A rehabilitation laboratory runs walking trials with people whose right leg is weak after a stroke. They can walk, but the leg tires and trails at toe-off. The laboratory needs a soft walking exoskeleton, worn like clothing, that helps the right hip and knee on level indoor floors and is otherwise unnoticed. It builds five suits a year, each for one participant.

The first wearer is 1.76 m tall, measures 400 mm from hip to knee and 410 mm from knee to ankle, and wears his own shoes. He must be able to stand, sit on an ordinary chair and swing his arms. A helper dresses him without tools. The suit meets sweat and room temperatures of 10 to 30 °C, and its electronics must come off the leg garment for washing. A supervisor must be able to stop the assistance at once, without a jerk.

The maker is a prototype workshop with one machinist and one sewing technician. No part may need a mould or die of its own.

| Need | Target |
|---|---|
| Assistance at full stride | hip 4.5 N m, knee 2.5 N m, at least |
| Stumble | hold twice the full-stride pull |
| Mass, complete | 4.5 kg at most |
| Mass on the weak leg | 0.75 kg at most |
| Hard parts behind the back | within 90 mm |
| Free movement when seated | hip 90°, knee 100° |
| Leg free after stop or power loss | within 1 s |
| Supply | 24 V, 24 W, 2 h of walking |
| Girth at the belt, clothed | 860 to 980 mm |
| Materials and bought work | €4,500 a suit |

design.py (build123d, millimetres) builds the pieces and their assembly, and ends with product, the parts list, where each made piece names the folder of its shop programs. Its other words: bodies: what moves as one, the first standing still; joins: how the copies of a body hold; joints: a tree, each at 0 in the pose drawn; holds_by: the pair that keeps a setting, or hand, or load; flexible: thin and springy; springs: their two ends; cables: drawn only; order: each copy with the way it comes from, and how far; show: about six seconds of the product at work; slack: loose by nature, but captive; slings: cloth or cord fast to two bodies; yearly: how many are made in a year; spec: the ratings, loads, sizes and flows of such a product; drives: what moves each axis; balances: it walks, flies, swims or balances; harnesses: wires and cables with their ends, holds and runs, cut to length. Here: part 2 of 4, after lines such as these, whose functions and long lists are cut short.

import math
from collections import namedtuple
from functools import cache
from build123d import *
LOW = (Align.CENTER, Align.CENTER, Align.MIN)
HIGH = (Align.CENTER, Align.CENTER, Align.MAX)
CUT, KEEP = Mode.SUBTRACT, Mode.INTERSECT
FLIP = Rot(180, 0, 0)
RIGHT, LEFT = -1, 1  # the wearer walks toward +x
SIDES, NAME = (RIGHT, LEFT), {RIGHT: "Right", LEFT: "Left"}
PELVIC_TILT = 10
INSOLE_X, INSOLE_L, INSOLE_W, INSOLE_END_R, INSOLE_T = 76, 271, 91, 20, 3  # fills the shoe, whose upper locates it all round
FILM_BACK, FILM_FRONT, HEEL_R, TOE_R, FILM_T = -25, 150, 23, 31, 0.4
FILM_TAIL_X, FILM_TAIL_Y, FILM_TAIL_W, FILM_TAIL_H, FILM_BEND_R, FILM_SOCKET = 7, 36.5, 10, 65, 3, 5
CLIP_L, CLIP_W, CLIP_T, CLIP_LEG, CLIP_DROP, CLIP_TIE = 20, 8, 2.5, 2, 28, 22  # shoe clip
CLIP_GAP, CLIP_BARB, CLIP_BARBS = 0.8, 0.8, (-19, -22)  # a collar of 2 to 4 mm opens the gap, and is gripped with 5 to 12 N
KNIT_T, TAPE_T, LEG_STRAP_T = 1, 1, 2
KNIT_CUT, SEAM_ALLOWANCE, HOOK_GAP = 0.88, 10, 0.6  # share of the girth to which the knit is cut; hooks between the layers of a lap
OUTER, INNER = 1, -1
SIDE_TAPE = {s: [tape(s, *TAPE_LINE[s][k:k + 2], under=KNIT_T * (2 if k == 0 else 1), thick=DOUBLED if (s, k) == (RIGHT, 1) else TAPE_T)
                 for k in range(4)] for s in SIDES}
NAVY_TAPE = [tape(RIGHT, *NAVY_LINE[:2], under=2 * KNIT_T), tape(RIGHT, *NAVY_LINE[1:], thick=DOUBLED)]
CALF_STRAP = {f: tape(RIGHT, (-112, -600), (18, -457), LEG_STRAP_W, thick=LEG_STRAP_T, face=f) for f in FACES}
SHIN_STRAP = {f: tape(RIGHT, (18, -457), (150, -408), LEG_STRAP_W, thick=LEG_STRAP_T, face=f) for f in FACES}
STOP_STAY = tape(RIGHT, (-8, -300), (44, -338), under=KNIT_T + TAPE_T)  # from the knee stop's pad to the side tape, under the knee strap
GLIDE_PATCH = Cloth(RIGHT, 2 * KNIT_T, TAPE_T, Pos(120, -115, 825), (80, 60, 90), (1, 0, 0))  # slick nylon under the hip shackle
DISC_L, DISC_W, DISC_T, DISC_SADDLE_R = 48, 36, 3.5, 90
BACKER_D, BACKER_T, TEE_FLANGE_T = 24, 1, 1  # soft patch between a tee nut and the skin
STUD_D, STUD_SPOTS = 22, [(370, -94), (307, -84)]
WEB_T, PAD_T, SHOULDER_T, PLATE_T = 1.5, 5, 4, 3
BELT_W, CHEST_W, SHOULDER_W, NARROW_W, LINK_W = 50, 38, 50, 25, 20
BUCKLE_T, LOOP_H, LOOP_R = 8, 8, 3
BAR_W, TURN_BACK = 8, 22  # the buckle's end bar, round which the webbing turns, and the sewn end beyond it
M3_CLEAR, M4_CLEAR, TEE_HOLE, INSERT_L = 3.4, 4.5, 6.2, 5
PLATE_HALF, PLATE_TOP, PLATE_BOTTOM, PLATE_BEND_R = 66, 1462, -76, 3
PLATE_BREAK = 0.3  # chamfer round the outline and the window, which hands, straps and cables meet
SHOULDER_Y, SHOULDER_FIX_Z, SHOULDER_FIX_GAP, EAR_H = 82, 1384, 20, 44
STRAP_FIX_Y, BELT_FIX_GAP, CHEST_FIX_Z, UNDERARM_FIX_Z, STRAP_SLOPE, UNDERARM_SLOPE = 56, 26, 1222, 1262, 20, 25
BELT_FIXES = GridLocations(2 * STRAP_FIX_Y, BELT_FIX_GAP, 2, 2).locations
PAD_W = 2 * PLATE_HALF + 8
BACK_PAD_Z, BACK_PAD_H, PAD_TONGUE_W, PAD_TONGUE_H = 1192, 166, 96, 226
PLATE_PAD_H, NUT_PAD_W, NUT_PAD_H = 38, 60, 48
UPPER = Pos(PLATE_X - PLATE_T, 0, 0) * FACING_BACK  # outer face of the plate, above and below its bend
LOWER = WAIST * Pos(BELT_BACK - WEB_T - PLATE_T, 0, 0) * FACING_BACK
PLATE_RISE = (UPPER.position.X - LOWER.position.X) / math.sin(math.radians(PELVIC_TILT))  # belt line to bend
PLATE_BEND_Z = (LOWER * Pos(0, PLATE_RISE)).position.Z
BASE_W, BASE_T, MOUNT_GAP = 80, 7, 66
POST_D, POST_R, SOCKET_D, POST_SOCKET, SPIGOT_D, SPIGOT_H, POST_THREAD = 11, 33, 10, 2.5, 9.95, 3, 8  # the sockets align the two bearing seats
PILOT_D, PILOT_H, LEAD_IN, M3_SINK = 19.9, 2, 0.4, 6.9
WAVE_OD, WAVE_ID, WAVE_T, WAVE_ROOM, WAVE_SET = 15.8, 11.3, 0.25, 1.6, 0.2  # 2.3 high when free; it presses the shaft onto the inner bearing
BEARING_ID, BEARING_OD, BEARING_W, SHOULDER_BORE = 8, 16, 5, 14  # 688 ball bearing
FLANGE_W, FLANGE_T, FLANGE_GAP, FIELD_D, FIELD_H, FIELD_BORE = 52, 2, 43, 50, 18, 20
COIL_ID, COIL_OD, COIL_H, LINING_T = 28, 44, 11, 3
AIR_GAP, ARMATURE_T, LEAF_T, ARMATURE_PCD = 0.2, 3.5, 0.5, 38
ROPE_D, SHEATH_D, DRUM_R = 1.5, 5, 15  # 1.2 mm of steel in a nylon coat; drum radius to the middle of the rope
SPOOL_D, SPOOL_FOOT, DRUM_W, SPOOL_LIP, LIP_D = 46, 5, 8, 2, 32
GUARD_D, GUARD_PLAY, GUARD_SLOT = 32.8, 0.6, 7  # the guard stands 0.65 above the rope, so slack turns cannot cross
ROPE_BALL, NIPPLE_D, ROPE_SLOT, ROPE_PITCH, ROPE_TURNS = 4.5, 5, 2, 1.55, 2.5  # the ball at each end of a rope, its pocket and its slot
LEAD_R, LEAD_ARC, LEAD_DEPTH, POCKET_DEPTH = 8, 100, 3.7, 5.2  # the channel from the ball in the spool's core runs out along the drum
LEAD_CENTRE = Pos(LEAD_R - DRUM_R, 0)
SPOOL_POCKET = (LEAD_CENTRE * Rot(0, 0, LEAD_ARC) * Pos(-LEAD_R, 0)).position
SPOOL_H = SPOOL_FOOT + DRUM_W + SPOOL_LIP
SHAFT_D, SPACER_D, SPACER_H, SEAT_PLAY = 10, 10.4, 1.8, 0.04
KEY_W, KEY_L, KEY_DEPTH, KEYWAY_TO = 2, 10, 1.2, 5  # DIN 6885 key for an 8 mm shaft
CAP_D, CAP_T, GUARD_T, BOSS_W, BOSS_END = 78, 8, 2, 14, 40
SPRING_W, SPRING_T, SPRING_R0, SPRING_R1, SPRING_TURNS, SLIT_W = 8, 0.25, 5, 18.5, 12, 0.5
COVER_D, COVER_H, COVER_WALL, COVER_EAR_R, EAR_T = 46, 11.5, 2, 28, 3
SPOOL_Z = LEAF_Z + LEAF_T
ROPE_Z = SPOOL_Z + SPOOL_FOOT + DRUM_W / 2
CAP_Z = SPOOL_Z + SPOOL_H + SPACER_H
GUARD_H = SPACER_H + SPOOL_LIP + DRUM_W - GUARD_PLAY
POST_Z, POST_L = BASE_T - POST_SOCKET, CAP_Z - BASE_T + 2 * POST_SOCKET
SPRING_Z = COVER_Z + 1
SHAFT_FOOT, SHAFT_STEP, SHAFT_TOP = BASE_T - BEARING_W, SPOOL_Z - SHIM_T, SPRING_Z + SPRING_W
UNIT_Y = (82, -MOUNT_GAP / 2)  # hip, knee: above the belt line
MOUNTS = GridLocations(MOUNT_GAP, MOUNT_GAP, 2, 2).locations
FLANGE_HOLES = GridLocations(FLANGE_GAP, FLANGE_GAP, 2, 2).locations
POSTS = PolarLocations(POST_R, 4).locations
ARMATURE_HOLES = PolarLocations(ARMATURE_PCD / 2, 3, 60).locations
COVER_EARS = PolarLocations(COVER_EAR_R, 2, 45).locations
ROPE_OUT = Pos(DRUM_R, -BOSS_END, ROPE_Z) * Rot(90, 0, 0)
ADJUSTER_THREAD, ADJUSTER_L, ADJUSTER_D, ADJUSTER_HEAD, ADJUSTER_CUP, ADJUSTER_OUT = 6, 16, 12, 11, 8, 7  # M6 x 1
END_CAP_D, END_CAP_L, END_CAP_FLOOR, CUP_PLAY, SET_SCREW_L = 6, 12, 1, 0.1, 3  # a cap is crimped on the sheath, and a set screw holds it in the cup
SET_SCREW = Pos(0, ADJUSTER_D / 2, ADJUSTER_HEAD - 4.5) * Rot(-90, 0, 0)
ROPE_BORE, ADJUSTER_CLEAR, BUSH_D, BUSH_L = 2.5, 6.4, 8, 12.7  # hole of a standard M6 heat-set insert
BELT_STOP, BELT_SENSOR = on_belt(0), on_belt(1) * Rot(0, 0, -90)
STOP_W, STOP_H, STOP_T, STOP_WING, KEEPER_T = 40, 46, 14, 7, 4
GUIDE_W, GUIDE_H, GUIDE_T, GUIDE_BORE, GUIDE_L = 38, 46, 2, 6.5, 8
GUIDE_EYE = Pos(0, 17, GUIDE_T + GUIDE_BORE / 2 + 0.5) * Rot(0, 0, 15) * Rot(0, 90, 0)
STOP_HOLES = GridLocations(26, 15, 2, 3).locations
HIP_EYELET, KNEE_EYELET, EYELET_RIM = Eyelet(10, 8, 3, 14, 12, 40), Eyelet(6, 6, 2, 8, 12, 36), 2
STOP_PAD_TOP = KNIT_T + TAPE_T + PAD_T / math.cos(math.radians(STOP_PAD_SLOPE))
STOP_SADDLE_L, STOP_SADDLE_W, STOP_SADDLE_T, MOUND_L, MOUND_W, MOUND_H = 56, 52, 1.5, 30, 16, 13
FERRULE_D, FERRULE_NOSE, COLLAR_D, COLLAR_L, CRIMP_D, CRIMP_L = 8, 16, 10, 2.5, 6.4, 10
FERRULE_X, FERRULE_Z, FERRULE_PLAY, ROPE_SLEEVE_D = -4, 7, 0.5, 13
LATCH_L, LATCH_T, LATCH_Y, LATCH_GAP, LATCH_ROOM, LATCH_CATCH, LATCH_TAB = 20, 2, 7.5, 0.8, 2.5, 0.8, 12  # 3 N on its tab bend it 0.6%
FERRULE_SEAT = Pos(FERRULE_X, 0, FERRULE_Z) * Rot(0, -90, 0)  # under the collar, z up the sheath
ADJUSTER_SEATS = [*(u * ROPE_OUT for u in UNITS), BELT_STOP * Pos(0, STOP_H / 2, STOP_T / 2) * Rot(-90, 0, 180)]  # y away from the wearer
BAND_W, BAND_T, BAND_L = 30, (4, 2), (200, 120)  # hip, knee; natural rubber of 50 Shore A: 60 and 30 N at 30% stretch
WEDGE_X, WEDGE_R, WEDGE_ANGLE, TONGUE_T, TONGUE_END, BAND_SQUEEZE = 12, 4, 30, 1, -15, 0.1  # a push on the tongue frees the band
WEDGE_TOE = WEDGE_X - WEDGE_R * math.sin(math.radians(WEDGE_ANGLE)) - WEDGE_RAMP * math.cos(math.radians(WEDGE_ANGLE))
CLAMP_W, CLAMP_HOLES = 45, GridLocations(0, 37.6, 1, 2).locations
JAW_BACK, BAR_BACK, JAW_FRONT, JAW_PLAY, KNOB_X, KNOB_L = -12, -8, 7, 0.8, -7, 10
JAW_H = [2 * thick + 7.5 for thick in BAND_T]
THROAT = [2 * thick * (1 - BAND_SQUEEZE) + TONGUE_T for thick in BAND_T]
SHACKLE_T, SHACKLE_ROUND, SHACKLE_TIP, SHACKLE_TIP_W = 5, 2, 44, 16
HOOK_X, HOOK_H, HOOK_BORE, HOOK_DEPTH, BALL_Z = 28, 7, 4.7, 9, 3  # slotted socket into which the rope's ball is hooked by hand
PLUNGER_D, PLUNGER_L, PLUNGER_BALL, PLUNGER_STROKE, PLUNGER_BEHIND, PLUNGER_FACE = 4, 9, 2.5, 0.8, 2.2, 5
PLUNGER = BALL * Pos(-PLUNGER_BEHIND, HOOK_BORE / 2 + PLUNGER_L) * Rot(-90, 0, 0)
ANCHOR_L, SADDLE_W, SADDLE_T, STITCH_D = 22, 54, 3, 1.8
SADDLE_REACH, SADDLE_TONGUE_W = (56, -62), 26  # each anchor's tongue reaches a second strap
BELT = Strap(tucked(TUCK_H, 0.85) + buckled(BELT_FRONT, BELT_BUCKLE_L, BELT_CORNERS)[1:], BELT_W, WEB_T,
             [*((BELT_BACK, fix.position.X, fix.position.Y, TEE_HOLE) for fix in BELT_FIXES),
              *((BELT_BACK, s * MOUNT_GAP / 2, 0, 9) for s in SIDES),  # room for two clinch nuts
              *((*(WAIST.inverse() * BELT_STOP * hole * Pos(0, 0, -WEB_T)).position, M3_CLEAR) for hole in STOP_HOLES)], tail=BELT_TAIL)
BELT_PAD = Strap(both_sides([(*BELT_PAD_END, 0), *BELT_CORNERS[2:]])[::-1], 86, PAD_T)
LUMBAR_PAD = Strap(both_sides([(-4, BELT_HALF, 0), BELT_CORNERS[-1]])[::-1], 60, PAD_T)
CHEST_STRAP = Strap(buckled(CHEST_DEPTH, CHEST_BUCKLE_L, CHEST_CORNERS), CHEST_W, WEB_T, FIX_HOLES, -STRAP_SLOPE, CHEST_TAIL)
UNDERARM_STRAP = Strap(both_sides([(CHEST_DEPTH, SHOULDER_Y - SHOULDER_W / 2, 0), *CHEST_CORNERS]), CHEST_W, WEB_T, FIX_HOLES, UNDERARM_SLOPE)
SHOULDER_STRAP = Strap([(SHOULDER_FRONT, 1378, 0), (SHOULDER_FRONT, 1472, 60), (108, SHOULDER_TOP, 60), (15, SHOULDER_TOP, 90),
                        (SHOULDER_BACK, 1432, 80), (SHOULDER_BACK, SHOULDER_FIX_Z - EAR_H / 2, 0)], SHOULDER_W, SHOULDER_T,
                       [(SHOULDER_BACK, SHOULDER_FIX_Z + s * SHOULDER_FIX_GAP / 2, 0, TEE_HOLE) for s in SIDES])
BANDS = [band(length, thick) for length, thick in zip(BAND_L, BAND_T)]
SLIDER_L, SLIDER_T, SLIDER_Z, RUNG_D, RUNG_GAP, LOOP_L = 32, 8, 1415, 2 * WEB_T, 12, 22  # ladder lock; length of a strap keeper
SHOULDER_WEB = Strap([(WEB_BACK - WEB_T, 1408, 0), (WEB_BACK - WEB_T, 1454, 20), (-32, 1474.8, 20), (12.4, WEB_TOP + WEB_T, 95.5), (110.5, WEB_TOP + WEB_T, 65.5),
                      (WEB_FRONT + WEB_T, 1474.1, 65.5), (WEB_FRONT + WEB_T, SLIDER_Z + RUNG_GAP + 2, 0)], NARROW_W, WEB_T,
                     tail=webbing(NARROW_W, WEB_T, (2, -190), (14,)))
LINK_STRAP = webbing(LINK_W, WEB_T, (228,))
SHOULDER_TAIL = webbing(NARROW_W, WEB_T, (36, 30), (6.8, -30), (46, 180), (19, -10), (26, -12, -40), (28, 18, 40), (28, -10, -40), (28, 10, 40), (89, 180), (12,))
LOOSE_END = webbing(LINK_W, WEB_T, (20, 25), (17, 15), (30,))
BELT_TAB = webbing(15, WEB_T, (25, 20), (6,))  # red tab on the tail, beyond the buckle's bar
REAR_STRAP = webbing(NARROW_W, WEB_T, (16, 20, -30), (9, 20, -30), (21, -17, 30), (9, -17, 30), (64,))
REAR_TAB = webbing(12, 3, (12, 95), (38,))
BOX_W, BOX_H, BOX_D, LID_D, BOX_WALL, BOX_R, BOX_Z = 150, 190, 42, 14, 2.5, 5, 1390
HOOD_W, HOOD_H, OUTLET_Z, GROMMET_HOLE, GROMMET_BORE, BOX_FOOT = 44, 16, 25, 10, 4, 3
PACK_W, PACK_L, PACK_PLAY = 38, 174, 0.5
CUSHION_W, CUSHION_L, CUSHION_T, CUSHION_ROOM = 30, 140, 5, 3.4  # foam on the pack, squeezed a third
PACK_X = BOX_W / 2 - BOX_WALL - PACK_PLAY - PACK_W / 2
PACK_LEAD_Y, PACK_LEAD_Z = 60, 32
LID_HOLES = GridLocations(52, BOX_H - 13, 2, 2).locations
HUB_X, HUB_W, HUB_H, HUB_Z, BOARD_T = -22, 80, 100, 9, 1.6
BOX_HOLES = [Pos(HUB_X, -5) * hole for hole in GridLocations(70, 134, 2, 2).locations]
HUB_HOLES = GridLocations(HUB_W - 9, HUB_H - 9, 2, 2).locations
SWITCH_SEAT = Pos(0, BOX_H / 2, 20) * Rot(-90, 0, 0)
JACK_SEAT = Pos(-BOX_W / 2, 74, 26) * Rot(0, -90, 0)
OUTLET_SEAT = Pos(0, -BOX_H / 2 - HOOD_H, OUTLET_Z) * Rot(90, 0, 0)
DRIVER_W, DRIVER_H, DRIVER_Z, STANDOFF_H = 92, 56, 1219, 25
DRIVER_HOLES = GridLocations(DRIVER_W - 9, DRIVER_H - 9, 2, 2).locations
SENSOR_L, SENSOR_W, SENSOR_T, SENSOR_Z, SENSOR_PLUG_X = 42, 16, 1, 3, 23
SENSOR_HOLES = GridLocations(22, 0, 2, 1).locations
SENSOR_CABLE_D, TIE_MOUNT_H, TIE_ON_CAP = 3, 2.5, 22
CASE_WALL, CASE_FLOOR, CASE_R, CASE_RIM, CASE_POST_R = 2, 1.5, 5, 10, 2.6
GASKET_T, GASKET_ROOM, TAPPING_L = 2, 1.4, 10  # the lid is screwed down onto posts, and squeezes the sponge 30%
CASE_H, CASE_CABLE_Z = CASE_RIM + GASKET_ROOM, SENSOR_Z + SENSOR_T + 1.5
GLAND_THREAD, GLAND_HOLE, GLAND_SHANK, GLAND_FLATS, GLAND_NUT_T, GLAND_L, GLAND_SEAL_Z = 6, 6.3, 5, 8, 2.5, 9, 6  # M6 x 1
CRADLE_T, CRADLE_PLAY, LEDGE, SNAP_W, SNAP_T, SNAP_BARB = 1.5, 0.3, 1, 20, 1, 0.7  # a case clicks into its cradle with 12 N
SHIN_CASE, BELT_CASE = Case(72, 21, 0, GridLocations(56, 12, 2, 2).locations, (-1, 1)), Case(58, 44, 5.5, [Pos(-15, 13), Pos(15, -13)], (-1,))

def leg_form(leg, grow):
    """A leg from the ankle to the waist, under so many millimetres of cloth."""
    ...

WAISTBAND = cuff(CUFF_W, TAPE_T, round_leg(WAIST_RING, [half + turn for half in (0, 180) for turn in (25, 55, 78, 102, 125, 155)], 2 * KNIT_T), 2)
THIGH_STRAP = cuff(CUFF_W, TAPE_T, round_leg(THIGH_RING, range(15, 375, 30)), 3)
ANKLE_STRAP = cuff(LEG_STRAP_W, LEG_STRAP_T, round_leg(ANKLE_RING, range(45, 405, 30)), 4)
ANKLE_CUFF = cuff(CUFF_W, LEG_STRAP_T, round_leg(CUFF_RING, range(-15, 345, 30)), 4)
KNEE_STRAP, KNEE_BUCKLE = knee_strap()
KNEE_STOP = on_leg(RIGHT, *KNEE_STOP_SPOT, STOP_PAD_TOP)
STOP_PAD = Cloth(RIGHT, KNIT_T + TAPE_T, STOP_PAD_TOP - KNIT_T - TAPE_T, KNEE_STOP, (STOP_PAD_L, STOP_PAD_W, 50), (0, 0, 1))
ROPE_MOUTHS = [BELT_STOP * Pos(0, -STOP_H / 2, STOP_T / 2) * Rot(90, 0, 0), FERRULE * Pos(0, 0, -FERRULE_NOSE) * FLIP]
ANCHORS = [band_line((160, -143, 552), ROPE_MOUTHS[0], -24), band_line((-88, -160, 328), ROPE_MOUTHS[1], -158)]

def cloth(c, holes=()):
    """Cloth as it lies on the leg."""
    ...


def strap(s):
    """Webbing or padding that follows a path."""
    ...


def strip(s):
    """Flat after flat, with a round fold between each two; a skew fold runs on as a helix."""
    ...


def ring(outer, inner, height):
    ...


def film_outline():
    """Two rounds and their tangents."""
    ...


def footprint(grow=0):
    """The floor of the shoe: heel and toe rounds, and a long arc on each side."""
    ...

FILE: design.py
def make_left_knee_tape():
    return cloth(SIDE_TAPE[LEFT][2])


def make_left_shank_tape():
    return cloth(SIDE_TAPE[LEFT][3])


def make_waistband():
    return strip(WAISTBAND)


def make_glide_patch():
    return cloth(GLIDE_PATCH)


def make_stop_pad():
    return cloth(STOP_PAD)


def make_stop_stay():
    return cloth(STOP_STAY)


def make_navy_seat_tape():
    return cloth(NAVY_TAPE[0])


def make_navy_thigh_tape():
    return cloth(NAVY_TAPE[1])


def make_thigh_strap():
    return strip(THIGH_STRAP)


def make_knee_strap():
    return strip(KNEE_STRAP)


def make_calf_strap_outer():
    return cloth(CALF_STRAP[OUTER])


def make_calf_strap_inner():
    return cloth(CALF_STRAP[INNER])


def make_shin_strap_outer():
    return cloth(SHIN_STRAP[OUTER])


def make_shin_strap_inner():
    return cloth(SHIN_STRAP[INNER])


def make_ankle_strap():
    return strip(ANKLE_STRAP)


def make_ankle_cuff():
    return strip(ANKLE_CUFF)


# ================================================================ harness
def make_belt():
    return strap(BELT)


def make_belt_pad():
    return strap(BELT_PAD)


def make_lumbar_pad():
    return strap(LUMBAR_PAD)


def make_chest_strap():
    return strap(CHEST_STRAP)


def make_underarm_strap():
    return strap(UNDERARM_STRAP)


def make_shoulder_strap():
    return strap(SHOULDER_STRAP)


def make_link_strap():
    return strip(LINK_STRAP)


def make_shoulder_tail():
    return strip(SHOULDER_TAIL)


def make_shoulder_web():
    return strap(SHOULDER_WEB)


def make_belt_tab():
    return strip(BELT_TAB)


def make_pull_tab():
    return strip(LOOSE_END)


def make_rear_strap():
    return strip(REAR_STRAP)


def make_rear_tab():
    return strip(REAR_TAB)


def make_back_pad():
    """Wider than the plate, with a tongue between the shoulder straps."""
    with BuildPart() as part:
        with BuildSketch():
            for width, height in ((PAD_W, BACK_PAD_H), (PAD_TONGUE_W, PAD_TONGUE_H)):
                RectangleRounded(width, height, 12, align=(Align.CENTER, Align.MIN))
        extrude(amount=PAD_T)
    return part.part


def pad(width, height):
    with BuildPart() as part:
        with BuildSketch():
            RectangleRounded(width, height, 8)
        extrude(amount=PAD_T)
    return part.part


def make_plate_pad():
    """Covers the plate and its clinch nuts below the belt pad and above the lumbar pad."""
    return pad(PAD_W, PLATE_PAD_H)


def make_nut_pad():
    """Covers the tee nuts of a shoulder strap, or the keeper of the belt stop."""
    return pad(NUT_PAD_W, NUT_PAD_H)


BEND_TANGENT = PLATE_BEND_R * math.tan(math.radians(PELVIC_TILT / 2))
STRAP_FIXES = [Pos(s * STRAP_FIX_Y, z) for z in (CHEST_FIX_Z, UNDERARM_FIX_Z) for s in SIDES]
SHOULDER_FIXES = [Pos(-s * SHOULDER_Y, SHOULDER_FIX_Z + k * SHOULDER_FIX_GAP / 2) for s in SIDES for k in (-1, 1)]
BOX_FIXES = [Pos(0, BOX_Z) * hole for hole in BOX_HOLES]
CLINCH_HOLE, STANDOFF_HOLE = 5.4, 4.2  # M4 self-clinching nut, M3 self-clinching standoff


def plate_upper():
    """The upright leg of the back plate, with ears for the shoulder straps."""
    foot = PLATE_BEND_Z + BEND_TANGENT
    with BuildSketch() as flat:
        with Locations((0, (foot + PLATE_TOP) / 2)):
            Rectangle(2 * PLATE_HALF, PLATE_TOP - foot)
        with Locations((0, SHOULDER_FIX_Z)):
            Rectangle(2 * SHOULDER_Y + SHOULDER_W, EAR_H)
        fillet(flat.vertices().filter_by(lambda v: v.Y > foot + 1), 10)
        with Locations((0, BOX_Z - 5)):
            RectangleRounded(80, 104, 15, mode=CUT)  # lightening window
        for fixes, d in ((STRAP_FIXES, TEE_HOLE), (SHOULDER_FIXES, M4_CLEAR), (BOX_FIXES, CLINCH_HOLE)):
            with Locations(fixes):
                Circle(d / 2, mode=CUT)
        with Locations((0, DRIVER_Z)), Locations(DRIVER_HOLES):
            Circle(STANDOFF_HOLE / 2, mode=CUT)
    return flat.sketch


def plate_lower():
    """The leg of the back plate that lies on the belt and carries the clutch units."""
    top = PLATE_RISE - BEND_TANGENT
    with BuildSketch() as flat:
        with Locations((0, (top + PLATE_BOTTOM) / 2)):
            Rectangle(2 * PLATE_HALF, top - PLATE_BOTTOM)
        fillet(flat.vertices().group_by(Axis.Y)[0], 20)
        with Locations([(0, y) for y in UNIT_Y]), Locations(MOUNTS):
            Circle(CLINCH_HOLE / 2, mode=CUT)
        with Locations(BELT_FIXES):
            Circle(TEE_HOLE / 2, mode=CUT)
    return flat.sketch


def make_back_plate():
    legs = [plate_upper(), UPPER.inverse() * LOWER * plate_lower()]
    foot = PLATE_BEND_Z + BEND_TANGENT
    with BuildPart() as part:
        for leg in legs:
            extrude(leg, amount=-PLATE_T)
        with BuildSketch(Pos(0, foot, -PLATE_T / 2) * Rot(90, 0, 0)):
            Rectangle(2 * PLATE_HALF, PLATE_T)
        revolve(axis=Axis((0, foot, PLATE_BEND_R), (-1, 0, 0)), revolution_arc=PELVIC_TILT)
        broad = part.faces().sort_by(SortBy.AREA)[-4:] + part.faces().filter_by(lambda f: abs(f.center().X) < 1 and abs(f.center().Y - foot) < 1)
        rims = broad.edges().filter_by(lambda e: not e.is_closed and sum(e in f.edges() for f in broad) == 1)
        chamfer(rims, PLATE_BREAK)
    return part.part


def make_buckle(length, web, thick=WEB_T):
    """Side-release buckle, shut, for webbing of that width and thickness."""
    with BuildPart() as part:
        with BuildSketch():
            RectangleRounded(length, web + 12, 5)
            with GridLocations(0, web + 16, 1, 2):
                Ellipse(length / 6, 6, mode=CUT)
        extrude(amount=BUCKLE_T)
        chamfer(part.edges().group_by(Axis.Z)[-1], 1.2)
        with GridLocations(length - BAR_W - 4, 0, 2, 1):
            Box(BAR_W + 4, web + 4, 3 * BUCKLE_T, mode=CUT)
        with BuildSketch(Plane.XY.offset(BUCKLE_T / 2)):  # the socket, open at the sides for the two prongs
            Rectangle(length - 2 * BAR_W - 14, web + 6)
            with GridLocations(0, web - 2, 1, 2):
                Rectangle(length, 5, mode=CUT)
        extrude(amount=BUCKLE_T / 2 - 1.5, both=True, mode=CUT)
        with BuildSketch(Plane.XY.offset(BUCKLE_T)):
            SlotOverall(length / 4, web / 5)
        extrude(amount=-BUCKLE_T, mode=CUT)
        with BuildSketch(Plane.XZ), Locations((0, LOOP_H / 2)), GridLocations(length - BAR_W, 0, 2, 1):
            RectangleRounded(BAR_W, LOOP_H - 2 * thick, 1.9)
        extrude(amount=web / 2 + 2, both=True)
    return part.part


def make_slider():
    """Ladder lock: two rungs, and a lip under which the tail comes out."""
    with BuildPart() as part:
        with BuildSketch(Plane.XZ), Locations((0, SLIDER_T / 2)):
            RectangleRounded(SLIDER_L, SLIDER_T, 2)
        extrude(amount=NARROW_W / 2 + 3.5, both=True)
        Box(SLIDER_L, NARROW_W + 1, SLIDER_T, align=LOW, mode=CUT)
        with BuildSketch(Plane.XZ):
            with Locations((-RUNG_GAP, WEB_T + RUNG_D / 2), (0, WEB_T + RUNG_D / 2)):
                Circle(RUNG_D / 2)
            with Locations((RUNG_GAP - 2, SLIDER_T)):
                Rectangle(7, SLIDER_T - RUNG_D - 2 * WEB_T + 0.3, align=(Align.CENTER, Align.MAX))
        extrude(amount=NARROW_W / 2 + 1, both=True)
    return part.part


def make_strap_keeper(web=NARROW_W, room=2 * WEB_T):
    """Two bridges, under which webbing of that width slides."""
    with BuildPart() as part:
        with BuildSketch():
            RectangleRounded(LOOP_L, web + 10, 4)
            RectangleRounded(LOOP_L - 10, web, 1.5, mode=CUT)
            with GridLocations(8, web + 5.5, 2, 2):
                Circle(STITCH_D / 2, mode=CUT)
        extrude(amount=room + 4)
        Box(LOOP_L, web + 1, room, align=LOW, mode=CUT)
    return part.part


# ================================================================ clutch unit
def make_clutch_bracket():
    """Lies flat between the field's flange and the back plate, and leads the coil's heat into the plate."""
    with BuildPart() as part:
        with BuildSketch():
            RectangleRounded(BASE_W, BASE_W, 7)
        extrude(amount=BASE_T)
        Cylinder(PILOT_D / 2, BASE_T + PILOT_H, align=LOW)
        chamfer(part.edges().group_by(Axis.Z)[-1], LEAD_IN)
        with Locations((0, 0, BASE_T)), Locations(POSTS):
            Hole(SOCKET_D / 2, POST_SOCKET)
        with Locations(FLIP), Locations(POSTS):
            CounterSinkHole(M3_CLEAR / 2, M3_SINK / 2, counter_sink_angle=90)
        with Locations((0, 0, BASE_T + PILOT_H)):
            CounterSinkHole(BEARING_OD / 2, BEARING_OD / 2 + LEAD_IN, BEARING_W + PILOT_H, 90)
        Hole(SHOULDER_BORE / 2)
        with Locations(FLANGE_HOLES):
            Hole(1.5)  # M3
        with Locations(MOUNTS):
            Hole(M4_CLEAR / 2)
    return part.part


def make_clutch_post():
    with BuildPart() as part:
        Cylinder(SPIGOT_D / 2, POST_L, align=LOW)
        chamfer(part.edges().filter_by(GeomType.CIRCLE), LEAD_IN)
        with Locations((0, 0, SPIGOT_H)):
            Cylinder(POST_D / 2, POST_L - 2 * SPIGOT_H, align=LOW)
        with Locations(FLIP, Pos(0, 0, POST_L)):
            Hole(1.5, POST_THREAD)  # M3
            Hole(1.25, POST_THREAD + 2)
    return part.part


def make_bearing_cap():
    """Carries the outer bearing, the guard that keeps the rope on the drum, and the sheath's adjuster."""
    drop, skirt = CAP_Z - ROPE_Z + BOSS_W / 2, SPOOL_D / 2 + GUARD_PLAY
    outlet = Pos(0, 0, -CAP_Z) * ROPE_OUT
    with BuildPart() as part:
        Cylinder(CAP_D / 2, CAP_T, align=LOW)
        chamfer(part.edges().group_by(Axis.Z)[-1], 1)
        with BuildSketch():
            Circle(skirt + GUARD_T)
            with Locations((DRUM_R, -BOSS_END / 2)):
                RectangleRounded(BOSS_W, BOSS_END, 1)
            Circle(GUARD_D / 2, mode=CUT)
        extrude(amount=-drop)
        with Locations((0, 0, -GUARD_H)):  # room for the spool's foot
            Cylinder(skirt, drop, align=HIGH, mode=CUT)
        with BuildSketch(Plane.XY.offset(CAP_T)):  # pilot of the spring cover
            Circle(COVER_D / 2 - COVER_WALL - 0.3)
        extrude(amount=0.8, taper=20)
        with Locations(FLIP):
            CounterSinkHole(BEARING_OD / 2, BEARING_OD / 2 + LEAD_IN, BEARING_W + WAVE_ROOM, 90)
            with Locations(POSTS):
                CounterBoreHole(M3_CLEAR / 2, SOCKET_D / 2, POST_SOCKET)
        Hole(WAVE_ID / 2 - 0.15)
        with Locations(COVER_EARS):
            Cylinder(2, CAP_T, align=LOW, mode=CUT)  # M3 inserts
        with Locations(outlet):
            CounterBoreHole(ADJUSTER_CLEAR / 2, BUSH_D / 2, BUSH_L, ADJUSTER_L)
        with Locations((DRUM_R, 0, -GUARD_H)):  # the rope's way out, too narrow for a loop
            Box(ROPE_BORE, BOSS_END - ADJUSTER_L + 1, GUARD_SLOT, align=(Align.CENTER, Align.MAX, Align.MIN), mode=CUT)
    return part.part


def make_spring_cover():
    with BuildPart() as part:
        Cylinder(COVER_D / 2, COVER_H, align=LOW)
        fillet(part.edges().group_by(Axis.Z)[-1], 2.5)
        with BuildSketch():
            SlotCenterToCenter(2 * COVER_EAR_R, 9, rotation=45)
        extrude(amount=EAR_T)
        Cylinder(COVER_D / 2 - COVER_WALL, COVER_H - COVER_WALL, align=LOW, mode=CUT)
        with Locations((COVER_D / 2, 0)):  # slot for the spring's outer hook
            Box(3 * COVER_WALL, 0.8, COVER_H - COVER_WALL, align=LOW, mode=CUT)
        with Locations(COVER_EARS):
            Hole(M3_CLEAR / 2)
    return part.part


def shaft_profile():
    """Radius and height, from the foot up."""
    r, big, seat, c = BEARING_ID / 2, SHAFT_D / 2, (BEARING_ID - SEAT_PLAY) / 2, 0.4
    return [(r - c, SHAFT_FOOT), (r, SHAFT_FOOT + c), (r, BASE_T), (big, BASE_T), (big, SHAFT_STEP), (seat, SHAFT_STEP),
            (seat, SHAFT_TOP - c), (seat - c, SHAFT_TOP)]


def make_spool_shaft():
    with BuildPart() as part:
        with BuildSketch(Plane.XZ):
            Polygon((0, SHAFT_FOOT), *shaft_profile(), (0, SHAFT_TOP), align=None)
        revolve(axis=Axis.Z)
        with BuildSketch(Plane.YZ.offset(BEARING_ID / 2 - KEY_DEPTH)), Locations((0, SPOOL_Z + SPOOL_H / 2)):
            SlotOverall(KEY_L, KEY_W, rotation=90)
        extrude(amount=KEY_W, mode=CUT)
        with Locations((0, 0, SPRING_Z)):  # slit for the spring's inner hook
            Box(SHAFT_D, SLIT_W, SPRING_W, align=LOW, mode=CUT)
    return part.part


def make_spool():
    """The rope's ball lies in the core, so nothing stands above the drum; the guard passes over the low lip."""
    lead = CenterArc(LEAD_CENTRE.position, LEAD_R, 180, LEAD_ARC).edge()
    with BuildPart() as part:
        Cylinder(SPOOL_D / 2, SPOOL_FOOT, align=LOW)
        Cylinder(LIP_D / 2, SPOOL_H, align=LOW)
        Hole(BEARING_ID / 2)
        rims = part.edges().filter_by(GeomType.CIRCLE).group_by(Axis.Z)
        chamfer(rims[0] + rims[-1], 0.3)
        with BuildSketch(Plane.XY.offset(SPOOL_FOOT)):
            Circle(SPOOL_D)
            Circle(DRUM_R - ROPE_D / 2, mode=CUT)
        extrude(amount=DRUM_W, mode=CUT)
        Box(KEYWAY_TO, KEY_W, SPOOL_H, align=(Align.MIN, Align.CENTER, Align.MIN), mode=CUT)
        with Locations(ARMATURE_HOLES):
            Cylinder(1.5, SPOOL_FOOT, align=LOW, mode=CUT)  # M3
        with BuildSketch(Plane.XY.offset(SPOOL_H)):
            SlotArc(lead, ROPE_SLOT)
        extrude(amount=-LEAD_DEPTH, mode=CUT)
        with Locations((-DRUM_R, 0, SPOOL_H)):  # a flat where the channel runs out
            Box(LIP_D, LIP_D, SPOOL_LIP, align=(Align.MAX, Align.CENTER, Align.MAX), mode=CUT)
        with Locations(SPOOL_POCKET + (0, 0, SPOOL_H)):
            Hole(NIPPLE_D / 2, POCKET_DEPTH)
    return part.part


def make_spacer():
    return ring(SPACER_D, BEARING_ID + 0.1, SPACER_H)


def make_adjuster():
    """Origin under the head."""
    with BuildPart() as part:
        Cylinder(ADJUSTER_D / 2, ADJUSTER_HEAD, align=LOW)
        Cylinder(ADJUSTER_THREAD / 2, ADJUSTER_L, align=HIGH)
        ends = part.edges().group_by(Axis.Z)
        chamfer(ends[0] + ends[-1], 0.6)
        Hole(ROPE_BORE / 2)
        with Locations((0, 0, ADJUSTER_HEAD)):
            Hole((END_CAP_D + CUP_PLAY) / 2, ADJUSTER_CUP)  # takes the end cap of a 5 mm Bowden sheath
        with Locations(SET_SCREW):
            Hole(1.5, ADJUSTER_D / 2)  # M3
    return part.part


def make_sheath_cap():
    with BuildPart() as part:
        Cylinder(END_CAP_D / 2, END_CAP_L, align=LOW)
        chamfer(part.edges().group_by(Axis.Z)[0], LEAD_IN)
        with Locations((0, 0, END_CAP_L)):
            CounterBoreHole(ROPE_BORE / 2, SHEATH_D / 2 + 0.1, END_CAP_L - END_CAP_FLOOR)
    return part.part


def make_clutch_field():
    with BuildPart() as part:
        with BuildSketch():
            RectangleRounded(FLANGE_W, FLANGE_W, 4)
            with Locations(FLANGE_HOLES):
                Circle(M3_CLEAR / 2, mode=CUT)
        extrude(amount=FLANGE_T)
        Cylinder(FIELD_D / 2, FIELD_H, align=LOW)
        Hole(FIELD_BORE / 2)
        with BuildSketch(Plane.XY.offset(FIELD_H)):
            Circle(COIL_OD / 2)
            Circle(COIL_ID / 2, mode=CUT)
        extrude(amount=-COIL_H - LINING_T, mode=CUT)
    return part.part


def make_clutch_armature():
    """The armature disc, which covers both poles of the field, with its riveted flat spring."""
    with BuildPart() as part:
        for z, outer, inner, hole, thick in ((0, FIELD_D, FIELD_BORE, 6.5, ARMATURE_T), (ARMATURE_T, SPOOL_D, 30, 3.2, LEAF_T)):
            with BuildSketch(Plane.XY.offset(z)):
                Circle(outer / 2)
                Circle(inner / 2, mode=CUT)
                with Locations(ARMATURE_HOLES):
                    Circle(hole / 2, mode=CUT)
            extrude(amount=thick)
    return part.part


def make_rewind_spring():
    """Spiral of half turns, with a hook at each end; the cover winds it two turns, and it pulls 1.9 to 4.3 N over 240 mm of rope."""
    step = (SPRING_R1 - SPRING_R0) / (2 * SPRING_TURNS)
    with BuildPart() as part:
        with BuildSketch():
            with BuildLine():
                for k in range(2 * SPRING_TURNS):
                    CenterArc((step / 2 * (1 if k % 2 else -1), 0), SPRING_R0 + step * (k + 0.5), 180 * (k % 2), 180)
                offset(amount=SPRING_T / 2)
            make_face()
            for start, end in ((-3, SPRING_R0), (SPRING_R1, COVER_D / 2)):
                with Locations(((start + end) / 2, 0)):
                    Rectangle(end - start + SPRING_T / 2, SPRING_T)
            with Locations((COVER_D / 2, SPRING_T / 2)):  # folded back outside the cover's wall
                Rectangle(SPRING_T, 4, align=(Align.MIN, Align.MAX))
        extrude(amount=SPRING_W)
    return part.part


def make_rope_winding():
    """The rope from its ball in the core, through the channel and round the drum; a turn and a half always stay on."""
    lead = [(LEAD_CENTRE * Rot(0, 0, turn) * Pos(-LEAD_R, 0)).position for turn in range(LEAD_ARC, 0, -25)]
    turns = [(Rot(0, 0, -turn) * Pos(-DRUM_R, 0, -ROPE_PITCH * turn / 360)).position for turn in range(0, int(360 * ROPE_TURNS) + 1, 15)]
    path = Edge.make_spline(lead + turns)
    with BuildPart() as part:
        with BuildSketch(Plane(path @ 0, z_dir=path % 0)):
            Circle(ROPE_D / 2 - 0.03)
        sweep(path=path)
        with Locations(SPOOL_POCKET):
            Sphere(ROPE_BALL / 2)
    return part.part


def make_key():
    with BuildPart() as part:
        with BuildSketch():
            SlotOverall(KEY_L, KEY_W)
        extrude(amount=KEY_W)
    return part.part

# ================================================================ sheath stops, bands, clamps and leg fittings
def make_belt_stop():
    with BuildPart() as part:
        with BuildSketch():
            RectangleRounded(STOP_W, STOP_H, 4)
        extrude(amount=STOP_WING)
        chamfer(part.edges().group_by(Axis.Z)[-1], 1)
        Box(BOSS_W, STOP_H, STOP_T, align=LOW)
        fillet(part.edges().filter_by(Axis.Y).group_by(Axis.Z)[-1], 4)
        with Locations(STOP_HOLES):
            Hole(M3_CLEAR / 2)
        with Locations(BELT_STOP.inverse() * ADJUSTER_SEATS[2]):
            CounterBoreHole(ADJUSTER_CLEAR / 2, BUSH_D / 2, BUSH_L)
        with Locations(BELT_STOP.inverse() * ROPE_MOUTHS[0]):
            Hole((HIP_EYELET.d + CUP_PLAY) / 2, HIP_EYELET.length)
    return part.part


def make_rope_eyelet(e):
    """Polished wire guide with a trumpet mouth; origin under its rim."""
    bore, depth = e.bore / 2, e.flare_r * math.sin(math.radians(e.flare))
    with BuildPart() as part:
        with BuildSketch(Plane.XZ) as section:
            with BuildLine():
                flare = JernArc((bore, EYELET_RIM - depth), (0, 1), e.flare_r, -e.flare)
                Polyline(flare @ 1, (e.rim_d / 2, EYELET_RIM), (e.rim_d / 2, 0), (e.d / 2, 0), (e.d / 2, -e.length), (bore, -e.length), flare @ 0)
            make_face()
            fillet(section.vertices().group_by(Axis.Y)[-1], 0.6 * (e.rim_d / 2 - (flare @ 1).X))
        revolve(axis=Axis.Z)
    return part.part


def make_stop_keeper():
    """Tapped plate behind the webbing."""
    with BuildPart() as part:
        with BuildSketch():
            RectangleRounded(STOP_W - 2, STOP_H - 2, 5)
            with Locations(STOP_HOLES):
                Circle(1.5, mode=CUT)  # M3
        extrude(amount=KEEPER_T)
    return part.part


def make_sheath_guide():
    """Holds the hip sheath to the belt, under the swinging arm."""
    with BuildPart() as part:
        with BuildSketch():
            RectangleRounded(GUIDE_W, GUIDE_H, 5)
            with GridLocations(GUIDE_W - 7, 12, 2, 4):
                Circle(STITCH_D / 2, mode=CUT)
        extrude(amount=GUIDE_T)
        with BuildSketch(GUIDE_EYE):
            RectangleRounded(GUIDE_BORE + 2 * GUIDE_T, GUIDE_BORE + 2 * GUIDE_T, 4)
            Circle(GUIDE_BORE / 2, mode=CUT)
        extrude(amount=GUIDE_L / 2, both=True)
    return part.part


def make_knee_stop():
    """A slotted sheath stop. The rope is laid into the slot, the rewind spring draws the ferrule in, and a latch clicks behind its collar."""
    home = KNEE_STOP.inverse()
    pad, skin = (home * leg_form(RIGHT, STOP_PAD_TOP + grow) for grow in (0, STOP_SADDLE_T))
    catch, barb = FERRULE_X - COLLAR_L - 0.3, COLLAR_D / 2 - LATCH_CATCH
    with BuildPart() as part:
        with BuildSketch():
            RectangleRounded(STOP_SADDLE_L, STOP_SADDLE_W, 12)
        extrude(amount=20, both=True)
        add(skin, mode=KEEP)
        for z, length, width, r in ((-4, STOP_SADDLE_L - 4, STOP_SADDLE_W - 8, 14), (MOUND_H - 2, MOUND_L + 6, MOUND_W + 7, 8), (MOUND_H, MOUND_L, MOUND_W, 6)):
            with BuildSketch(Plane.XY.offset(z)):
                RectangleRounded(length, width, r)
        loft(ruled=True)
        add(pad, mode=CUT)
        with GridLocations(7, STOP_SADDLE_W - 6, 6, 2):
            Hole(STITCH_D / 2)
        for x, d, reach in ((FERRULE_X, COLLAR_D, -STOP_SADDLE_L), (FERRULE_X + FERRULE_NOSE, FERRULE_D, STOP_SADDLE_L)):  # open troughs for sheath and rope
            with BuildSketch(Plane.YZ.offset(x)), Locations((0, FERRULE_Z + MOUND_H / 2)):
                SlotCenterToCenter(MOUND_H, d + 2 * FERRULE_PLAY, rotation=90)
            extrude(amount=reach, mode=CUT)
        with Locations(FERRULE_SEAT):
            Cylinder((FERRULE_D + FERRULE_PLAY) / 2, FERRULE_NOSE, align=HIGH, mode=CUT)
        with BuildSketch(Plane.YZ.offset(FERRULE_X)):  # the rope's slot, with a vee that finds it
            half = [(ROPE_BORE / 2, FERRULE_Z), (ROPE_BORE / 2, MOUND_H - 1), (ROPE_BORE / 2 + 2, MOUND_H + 1)]
            Polygon(*half, *((-y, z) for y, z in half[::-1]), align=None)
        extrude(amount=FERRULE_NOSE, mode=CUT)
        with BuildSketch(Plane.XY.offset(STOP_SADDLE_T)):  # room in which the latch bends aside
            for x, y in ((catch + LATCH_L, LATCH_Y - LATCH_GAP), (FERRULE_X, 0)):
                with Locations((x, y)):
                    Rectangle(STOP_SADDLE_L, LATCH_Y + LATCH_T + LATCH_ROOM - y, align=(Align.MAX, Align.MIN))
        extrude(amount=MOUND_H, mode=CUT)
        with BuildSketch(Plane.XY.offset(STOP_SADDLE_T + LATCH_GAP)):
            with Locations((catch + (LATCH_L - LATCH_TAB) / 2 + 1, LATCH_Y + LATCH_T / 2)):
                SlotOverall(LATCH_L + LATCH_TAB + 2, LATCH_T)
            Polygon((catch, LATCH_Y), (catch - 7, LATCH_Y), (catch - 1, barb), (catch, barb), align=None)
        extrude(amount=2 * (FERRULE_Z - STOP_SADDLE_T - LATCH_GAP))
    return part.part


def make_sheath_ferrule():
    """Crimped on the knee sheath, with the rope's eyelet in its nose; origin under the collar."""
    with BuildPart() as part:
        Cylinder(FERRULE_D / 2, FERRULE_NOSE, align=HIGH)
        chamfer(part.edges().group_by(Axis.Z)[0], LEAD_IN)
        Cylinder(COLLAR_D / 2, COLLAR_L, align=LOW)
        Cylinder(CRIMP_D / 2, COLLAR_L + CRIMP_L, align=LOW)
        with Locations((0, 0, COLLAR_L + CRIMP_L)):
            CounterBoreHole(ROPE_BORE / 2, SHEATH_D / 2 + 0.1, CRIMP_L + COLLAR_L)  # takes a 5 mm Bowden sheath
        with Locations(Pos(0, 0, -FERRULE_NOSE) * FLIP):
            Hole((KNEE_EYELET.d + CUP_PLAY) / 2, KNEE_EYELET.length)
    return part.part


def make_hip_band():
    return strip(BANDS[0])


def make_knee_band():
    return strip(BANDS[1])


def shackle_outline():
    with BuildSketch() as outline:
        half = [(JAW_BACK, CLAMP_W / 2), (JAW_FRONT + 2, CLAMP_W / 2), (SHACKLE_TIP, SHACKLE_TIP_W / 2)]
        Polygon(*((x, -y) for x, y in half), *reversed(half), align=None)
        fillet(outline.vertices(), 4)
    return outline.sketch


def make_shackle():
    """Joins rope and band. The band lies on z = 0; the rounded back glides on the leggings."""
    outline = Pos(0, 0, -SHACKLE_T) * shackle_outline()
    with BuildPart() as part:
        extrude(outline, amount=SHACKLE_T + HOOK_H)
        fillet(part.edges().group_by(Axis.Z)[0], SHACKLE_ROUND)
        with Locations((HOOK_X, 0)):
            Box(2 * CLAMP_W, 2 * CLAMP_W, HOOK_H, align=(Align.MAX, Align.CENTER, Align.MIN), mode=CUT)
        with Locations(Pos(HOOK_X, 0, BALL_Z) * Rot(0, -90, 0)):
            Hole(HOOK_BORE / 2, HOOK_DEPTH)
        with Locations(PLUNGER):
            Cylinder(PLUNGER_FACE / 2, PLUNGER_L, align=LOW, mode=CUT)
            Cylinder(PLUNGER_D / 2, PLUNGER.position.Y, align=HIGH, mode=CUT)  # M4
        with Locations((HOOK_X, 0, BALL_Z - ROPE_SLOT / 2)):
            Box(2 * SHACKLE_TIP, ROPE_SLOT, HOOK_H, align=LOW, mode=CUT)
        with Locations(CLAMP_HOLES):
            Hole(1.5)  # M3
    return part.part


def make_band_wedge():
    """Lies on the band at z = 0, with its tongue between the band's two legs."""
    crown = (Pos(WEDGE_X, WEDGE_R) * Rot(0, 0, WEDGE_ANGLE) * Pos(0, WEDGE_R)).position
    with BuildPart() as part:
        with BuildSketch(Plane.XZ):
            with BuildLine():
                Polyline(crown, (WEDGE_TOE, TONGUE_T), (TONGUE_END, TONGUE_T), (TONGUE_END, 0), (WEDGE_X, 0))
                ThreePointArc((WEDGE_X, 0), (WEDGE_X + WEDGE_R, WEDGE_R), crown)
            make_face()
        extrude(amount=BAND_W / 2, both=True)
    return part.part


def jaw(n, back):
    """A bridge over both legs of the hip (0) or knee (1) band, with a ramp for the wedge; its screws stand beside the rubber."""
    toe = WEDGE_TOE - BAND_T[n] * math.tan(math.radians(WEDGE_ANGLE / 2))
    lip = THROAT[n] + (JAW_FRONT - toe) * math.tan(math.radians(WEDGE_ANGLE))
    with BuildPart() as part:
        with Locations((back, 0)):
            Box(JAW_FRONT - back, CLAMP_W, JAW_H[n], align=(Align.MIN, Align.CENTER, Align.MIN))
        fillet(part.edges().filter_by(Axis.Z), 3)
        chamfer(part.edges().group_by(Axis.Z)[-1], 0.6)
        with BuildSketch(Plane.XZ) as tunnel:
            Polygon((back, 0), (JAW_FRONT, 0), (JAW_FRONT, lip), (toe, THROAT[n]), (back + 2, THROAT[n]), (back, THROAT[n] + 1), align=None)
            fillet(tunnel.vertices().filter_by_position(Axis.X, back + 1, JAW_FRONT - 1), BAND_T[n])  # eased edges don't nick the rubber
        extrude(amount=(BAND_W + JAW_PLAY) / 2, both=True, mode=CUT)
        with Locations(CLAMP_HOLES):
            Hole(M3_CLEAR / 2)
        if back == JAW_BACK:
            with Locations((KNOB_X, 0)):
                Hole(2)  # M3 insert of the thumb screw that pins the band's short end
    return part.part


def make_clamp_jaw():
    return jaw(0, JAW_BACK)


def make_anchor_bar():
    return jaw(0, BAR_BACK)


def make_knee_jaw():
    return jaw(1, JAW_BACK)


def make_calf_bar():
    return jaw(1, BAR_BACK)


def anchor(n, under):
    """A pedestal on a saddle that is sewn to one leg strap; its tongue is sewn to a second, so it neither tips nor rides up."""
    leg, skin = (ANCHORS[n].inverse() * leg_form(RIGHT, under + grow) for grow in (0, SADDLE_T))
    reach = SADDLE_REACH[n]
    with BuildPart() as part:
        with BuildSketch():
            RectangleRounded(ANCHOR_L + 4, SADDLE_W, 4)
            with Locations((reach / 2, 0)):
                RectangleRounded(abs(reach), SADDLE_TONGUE_W, 6)
            with GridLocations(7, SADDLE_W - 5, 3, 2):
                Circle(STITCH_D / 2, mode=CUT)
            with Locations((0.72 * reach, 0)), GridLocations(7, SADDLE_TONGUE_W - 8, 4, 2):
                Circle(STITCH_D / 2, mode=CUT)
        extrude(amount=-35)
        add(skin, mode=KEEP)
        with BuildSketch():
            RectangleRounded(ANCHOR_L, CLAMP_W + 1, 3)
        extrude(amount=-35)
        with BuildSketch(Plane.XZ):  # rib along the tongue
            Polygon((0, -1), (reach * 0.9, -7), (reach * 0.9, -35), (0, -35), align=None)
        extrude(amount=5, both=True)
        add(leg, mode=CUT)
        with Locations(CLAMP_HOLES):
            Hole(2, INSERT_L + 2)  # M3 inserts
    return part.part


def make_thigh_anchor():
    return anchor(0, KNIT_T + LEG_STRAP_T + HOOK_GAP)


def make_calf_anchor():
    return anchor(1, KNIT_T + LEG_STRAP_T)


def make_nipple():
    with BuildPart() as part:
        Sphere(ROPE_BALL / 2)
    return part.part


def make_ball_plunger():
    """Origin on the slotted end."""
    with BuildPart() as part:
        Cylinder(PLUNGER_D / 2, PLUNGER_L, align=HIGH)
        chamfer(part.edges().filter_by(GeomType.CIRCLE), LEAD_IN)
        Box(PLUNGER_D, 0.6, 1, align=HIGH, mode=CUT)
        with Locations((0, 0, PLUNGER_BALL / 2 - PLUNGER_STROKE - PLUNGER_L)):
            Sphere(PLUNGER_BALL / 2)
    return part.part


def make_thigh_disc():
    with BuildPart() as part:
        with BuildSketch(Plane.XY.offset(DISC_T)) as outline:
            half = [(DISC_L / 2 + 2, 0), (DISC_L / 4, DISC_W / 2), (-DISC_L / 4, DISC_W / 2)]
            Polygon(*half, *((-x, -y) for x, y in half), align=None)
            fillet(outline.vertices(), 9)
        extrude(amount=-2 * DISC_T)
        chamfer(part.edges().group_by(Axis.Z)[-1], 1)
        with Locations((0, 0, -DISC_SADDLE_R)):
            Cylinder(DISC_SADDLE_R, 2 * DISC_L, rotation=(0, 90, 0), mode=CUT)
        Hole(TEE_HOLE / 2)
    return part.part


def make_backing_disc():
    with BuildPart() as part:
        Cylinder(BACKER_D / 2, BACKER_T, align=LOW)
    return part.part


def make_press_stud():
    with BuildPart() as part:
        Cylinder(STUD_D / 2, 3, align=LOW)
        fillet(part.edges().group_by(Axis.Z)[-1], 2)
    return part.part


# ================================================================ hub box and electrics
def box_outline(inset=0.0):
    """The box with the cable hood under it."""
    with BuildSketch() as outline:
        RectangleRounded(BOX_W - 2 * inset, BOX_H - 2 * inset, max(BOX_R - inset, 1))
        with Locations((0, -BOX_H / 2)):
            RectangleRounded(HOOD_W - 2 * inset, 2 * (HOOD_H - inset), max(BOX_R - inset, 1))
    return outline.sketch


def make_hub_box():
    outside, inside = box_outline(), Pos(0, 0, BOX_WALL) * box_outline(BOX_WALL)
    with BuildPart() as part:
        extrude(outside, amount=BOX_D)
        extrude(inside, amount=BOX_D, mode=CUT)
        with Locations((PACK_X, 0, BOX_WALL)):  # battery bay, with a window to the right
            Box(PACK_W + 2 * PACK_PLAY + 4, PACK_L + 2 * PACK_PLAY + 4, BOX_D - BOX_WALL - 3, align=LOW)
            Box(PACK_W + 2 * PACK_PLAY, PACK_L + 2 * PACK_PLAY, BOX_D, align=LOW, mode=CUT)
            with Locations((PACK_W / 2, 0)):
                Box(10, PACK_L - 4, PACK_W - 2.5, align=LOW, mode=CUT)
        with Locations((PACK_X - PACK_W / 2, PACK_LEAD_Y, PACK_LEAD_Z - 6)):
            Box(10, 14, BOX_D, align=LOW, mode=CUT)  # notch for the pack's leads
        with Locations(LID_HOLES):
            Cylinder(4.5, BOX_D, align=LOW)
        with Locations((0, 0, BOX_D)), Locations(LID_HOLES):
            Hole(2, 8)  # M3 inserts
        with Locations((HUB_X, 0, HUB_Z)), Locations(HUB_HOLES):
            Cylinder(3.75, HUB_Z, align=HIGH)
            Hole(2, 6.5)  # M3 inserts
        with Locations(BOX_HOLES):
            Cylinder(6, BOX_FOOT, align=LOW)
            Hole(M4_CLEAR / 2)
        for place, d in ((SWITCH_SEAT, 10.3), (JACK_SEAT, 8.3), (OUTLET_SEAT, GROMMET_HOLE)):
            with Locations(place):
                Hole(d / 2, BOX_WALL)
    return part.part


def make_hub_lid():
    outside, inside = box_outline(), box_outline(BOX_WALL)
    lip_outside, lip_inside = box_outline(BOX_WALL + 0.5), box_outline(BOX_WALL + 2)
    with BuildPart() as part:
        extrude(outside, amount=LID_D)
        chamfer(part.edges().group_by(Axis.Z)[-1], 2)
        extrude(lip_outside, amount=-1)  # locates the lid in the box
        extrude(lip_inside, amount=2, both=True, mode=CUT)
        extrude(Pos(0, 0, 2) * inside, amount=LID_D - BOX_WALL - 2, mode=CUT)
        with Locations((PACK_X, 0, LID_D - 1)), GridLocations(0, 60, 1, 3):  # ribs on the battery's cushion
            Box(CUSHION_W, 4, BOX_D + LID_D - 1 - BOX_WALL - PACK_W - CUSHION_ROOM, align=HIGH)
        with Locations(LID_HOLES):
            Cylinder(4.5, LID_D - 1, align=LOW)
            Cylinder(5, 2, align=HIGH, mode=CUT)
        with Locations((0, 0, LID_D)), Locations(LID_HOLES):
            CounterBoreHole(M3_CLEAR / 2, 3.1, 3)
    return part.part


def board(length, width, thick, holes, d):
    with BuildPart() as part:
        with BuildSketch():
            Rectangle(length, width)
            with Locations(holes):
                Circle(d / 2, mode=CUT)
        extrude(amount=thick)
    return part.part


def make_hub_board():
    return board(HUB_W, HUB_H, BOARD_T, HUB_HOLES, 3.2)


def make_driver_board():
    return board(DRIVER_W, DRIVER_H, BOARD_T, DRIVER_HOLES, 3.2)


def make_sensor_board():
    return board(SENSOR_L, SENSOR_W, SENSOR_T, SENSOR_HOLES, 2.5)


def make_thigh_board():
    return board(SENSOR_L, SENSOR_W, SENSOR_T, SENSOR_HOLES, 2.5)


def gland_seats(case):
    return [Pos(end * case.length / 2, 0, CASE_CABLE_Z) * Rot(0, 90 * end, 90) for end in case.ends]


def sensor_case(case):
    """A tray with a closed floor and blind screw holes. A gland's nut stands on the floor, which keeps it from turning."""
    with BuildPart() as part:
        with BuildSketch():
            RectangleRounded(case.length, case.width, CASE_R)
        extrude(amount=CASE_RIM)
        with BuildSketch(Plane.XY.offset(CASE_FLOOR)):
            RectangleRounded(case.length - 2 * CASE_WALL, case.width - 2 * CASE_WALL, CASE_R - CASE_WALL)
        extrude(amount=CASE_RIM, mode=CUT)
        with Locations((case.shift, 0, SENSOR_Z)), Locations(SENSOR_HOLES):
            Cylinder(CASE_POST_R, SENSOR_Z, align=HIGH)
            Cylinder(1.1, SENSOR_T - 0.1, align=LOW)  # pegs locate the board
        with Locations((0, 0, CASE_H)), Locations(case.screws):
            Cylinder(CASE_POST_R, CASE_H, align=HIGH)
            Hole(0.85, TAPPING_L - CASE_WALL + 1)  # pilot of a 2.2 screw
        with Locations(gland_seats(case)):
            Cylinder(GLAND_HOLE / 2, CASE_WALL, align=HIGH, mode=CUT)
    return part.part


def sensor_lid(case):
    with BuildPart() as part:
        with BuildSketch():
            RectangleRounded(case.length, case.width, CASE_R)
        extrude(amount=CASE_WALL)
        chamfer(part.edges().group_by(Axis.Z)[-1], 0.6)
        with GridLocations(0, case.width - 3 * CASE_WALL - 0.8, 1, 2):  # ribs locate the gasket and keep the lid flat on it
            Box(case.length - 23, CASE_WALL, 4.5, align=HIGH)
        with Locations((case.shift, 0)), Locations(SENSOR_HOLES):
            Cylinder(CASE_POST_R, CASE_H - SENSOR_Z - SENSOR_T, align=HIGH)  # holds the board down
        with Locations(case.screws):
            Hole(1.25)
    return part.part


def sensor_gasket(case):
    with BuildPart() as part:
        with BuildSketch():
            RectangleRounded(case.length, case.width, CASE_R)
            offset(amount=-CASE_WALL, mode=CUT)
        extrude(amount=GASKET_T)
    return part.part


def make_shin_case():
    """With a ledge on each side for the cradle's barbs."""
    tray = sensor_case(SHIN_CASE)
    with BuildPart() as part:
        with GridLocations(0, SHIN_CASE.width, 1, 2):
            Box(SNAP_W, 2 * LEDGE, CASE_RIM, align=LOW)
        chamfer(part.edges().filter_by(Axis.X).group_by(Axis.Z)[0], 0.8)
        add(tray)
    return part.part


def make_shin_lid():
    return sensor_lid(SHIN_CASE)


def make_shin_gasket():
    return sensor_gasket(SHIN_CASE)


def make_sensor_cradle():
    """Stays on the leggings; the sealed case unclips from it for washing."""
    length, width = SHIN_CASE.length + 2 * CRADLE_PLAY, SHIN_CASE.width + 2 * CRADLE_PLAY
    y, z = SHIN_CASE.width / 2 + LEDGE, CRADLE_T + CASE_RIM
    with BuildPart() as part:
        with BuildSketch():
            RectangleRounded(length + 2 * CRADLE_T, width + 2 * CRADLE_T, CASE_R + CRADLE_T)
        extrude(amount=2 * CRADLE_T - 0.3)
        with BuildSketch(Plane.XY.offset(CRADLE_T)):
            RectangleRounded(length, width, CASE_R)
            Rectangle(SNAP_W + 2, 2 * width)
        extrude(amount=CRADLE_T, mode=CUT)
        with BuildSketch(Plane.YZ):
            Polygon((y, 0), (y + SNAP_T, 0), (y + SNAP_T, z), (y + SNAP_T + 1, z + 3), (y + 0.8, z + 3), (y - SNAP_BARB, z + 0.5), (y - SNAP_BARB, z), (y, z),
                    align=None)
            mirror(about=Plane.YZ)
        extrude(amount=SNAP_W / 2, both=True)
        with Locations((0, 0, CRADLE_T)), GridLocations(0, width - 6, 1, 2):
            Box(length - 12, STITCH_D + 0.6, 0.5, align=HIGH, mode=CUT)  # the thread lies sunk
            with GridLocations(8, 0, 8, 1):
                Hole(STITCH_D / 2)
    return part.part


def make_belt_case():
    """With a flange on each side, by which it is sewn to the belt."""
    tray = sensor_case(BELT_CASE)
    with BuildPart() as part:
        with BuildSketch():
            RectangleRounded(BELT_W - 10, BELT_CASE.width + 8, 3)
            with GridLocations(10, BELT_CASE.width + 3.4, 4, 2):
                Circle(STITCH_D / 2, mode=CUT)
        extrude(amount=CASE_FLOOR)
        add(tray)
    return part.part


def make_belt_lid():
    return sensor_lid(BELT_CASE)


def make_belt_gasket():
    return sensor_gasket(BELT_CASE)


def make_cable_gland():
    """Origin on the wall; the dome nut draws the seal onto the cable."""
    with BuildPart() as part:
        Cylinder(GLAND_FLATS / 2 - 0.3, GLAND_L, align=LOW)
        fillet(part.edges().group_by(Axis.Z)[-1], 1.5)
        for z in (0, 4):
            with BuildSketch(Plane.XY.offset(z)):
                RegularPolygon(GLAND_FLATS / 2, 6, major_radius=False)
            extrude(amount=3)
        Cylinder(GLAND_THREAD / 2, GLAND_SHANK, align=HIGH)
        Hole(SENSOR_CABLE_D / 2 + 0.25)
        with Locations((0, 0, GLAND_SEAL_Z)):
            Cylinder(GLAND_THREAD / 2, 3)
        Hole(SENSOR_CABLE_D / 2)
    return part.part


def make_insole():
    """Notched for the film's tail; it is turned over for the other foot."""
    outline = footprint()
    with BuildPart() as part:
        with BuildSketch():
            add(outline)
            with Locations((FILM_TAIL_X, FILM_TAIL_Y - FILM_BEND_R - 1)):
                RectangleRounded(FILM_TAIL_W + 4, INSOLE_W, 2, align=(Align.CENTER, Align.MIN), mode=CUT)
        extrude(amount=INSOLE_T)
    return part.part


def make_sole_film(side):
    """Force-sensing film, heel and toe, whose tail curves up beside the ankle to a latching socket that faces forward."""
    outline = film_outline()
    with BuildPart() as part:
        extrude(outline, amount=FILM_T)
        with BuildSketch(Plane.YZ.offset(FILM_TAIL_X)):
            with BuildLine():
                FilletPolyline((0, FILM_T / 2), (side * FILM_TAIL_Y, FILM_T / 2), (side * FILM_TAIL_Y, FILM_TAIL_H + FILM_SOCKET - 1), radius=FILM_BEND_R)
                offset(amount=FILM_T / 2)
            make_face()
        extrude(amount=FILM_TAIL_W / 2, both=True)
        with Locations((FILM_TAIL_X, side * (FILM_TAIL_Y + CLIP_W / 2), FILM_TAIL_H)):
            Box(FILM_TAIL_W, CLIP_W, FILM_SOCKET, align=LOW)
    return part.part


def make_left_shoe_clip():
    """Its barbed outer leg springs onto the shoe's collar, and is drawn free. It backs the film's tail and socket,
    and takes the cable's pull at a tie; origin on top, against the tail."""
    tip, root = CLIP_LEG + CLIP_GAP, CLIP_LEG + CLIP_GAP + CLIP_BARB
    barbs = [(y, z) for z in CLIP_BARBS for y in (root, tip)]
    with BuildPart() as part:
        with BuildSketch(Plane.YZ) as legs:
            Polygon((0, 0), (0, -CLIP_DROP), (CLIP_LEG / 2, -CLIP_DROP), (CLIP_LEG, CLIP_BARBS[-1] - 2), (CLIP_LEG, -CLIP_T), (CLIP_W - CLIP_LEG, -CLIP_T),
                    *barbs, (CLIP_W - CLIP_LEG, -CLIP_DROP), (CLIP_W, -CLIP_DROP), *((root + CLIP_LEG, z) for z in CLIP_BARBS[::-1]), (CLIP_W, -CLIP_T),
                    (CLIP_W, 0), align=None)
            fillet(legs.vertices().group_by(Axis.Y)[-2].sort_by(Axis.X)[:2], 1.5)
            fillet(legs.vertices().group_by(Axis.Y)[0], 0.45)
        extrude(amount=CLIP_L / 2, both=True)
        with BuildSketch():
            RectangleRounded(CLIP_TIE + 5, CLIP_W, 1.5, align=(Align.MIN, Align.MIN))
        extrude(amount=-CLIP_T)
        with Locations((CLIP_TIE, CLIP_W / 2, -CLIP_T)):  # bridge for the tie
            Box(7, CLIP_W, CLIP_T + (FILM_SOCKET - SENSOR_CABLE_D) / 2 - 0.2, align=LOW)
            Box(3.2, CLIP_W, 1.4, align=LOW, mode=CUT)
    return part.part


def make_right_shoe_clip():
    left = make_left_shoe_clip()
    with BuildPart() as part:
        mirror(left, Plane.XZ)
    return part.part


def make_battery():
    with BuildPart() as part:
        Box(PACK_W, PACK_L, PACK_W, align=LOW)
        fillet(part.edges(), 2)
    return part.part
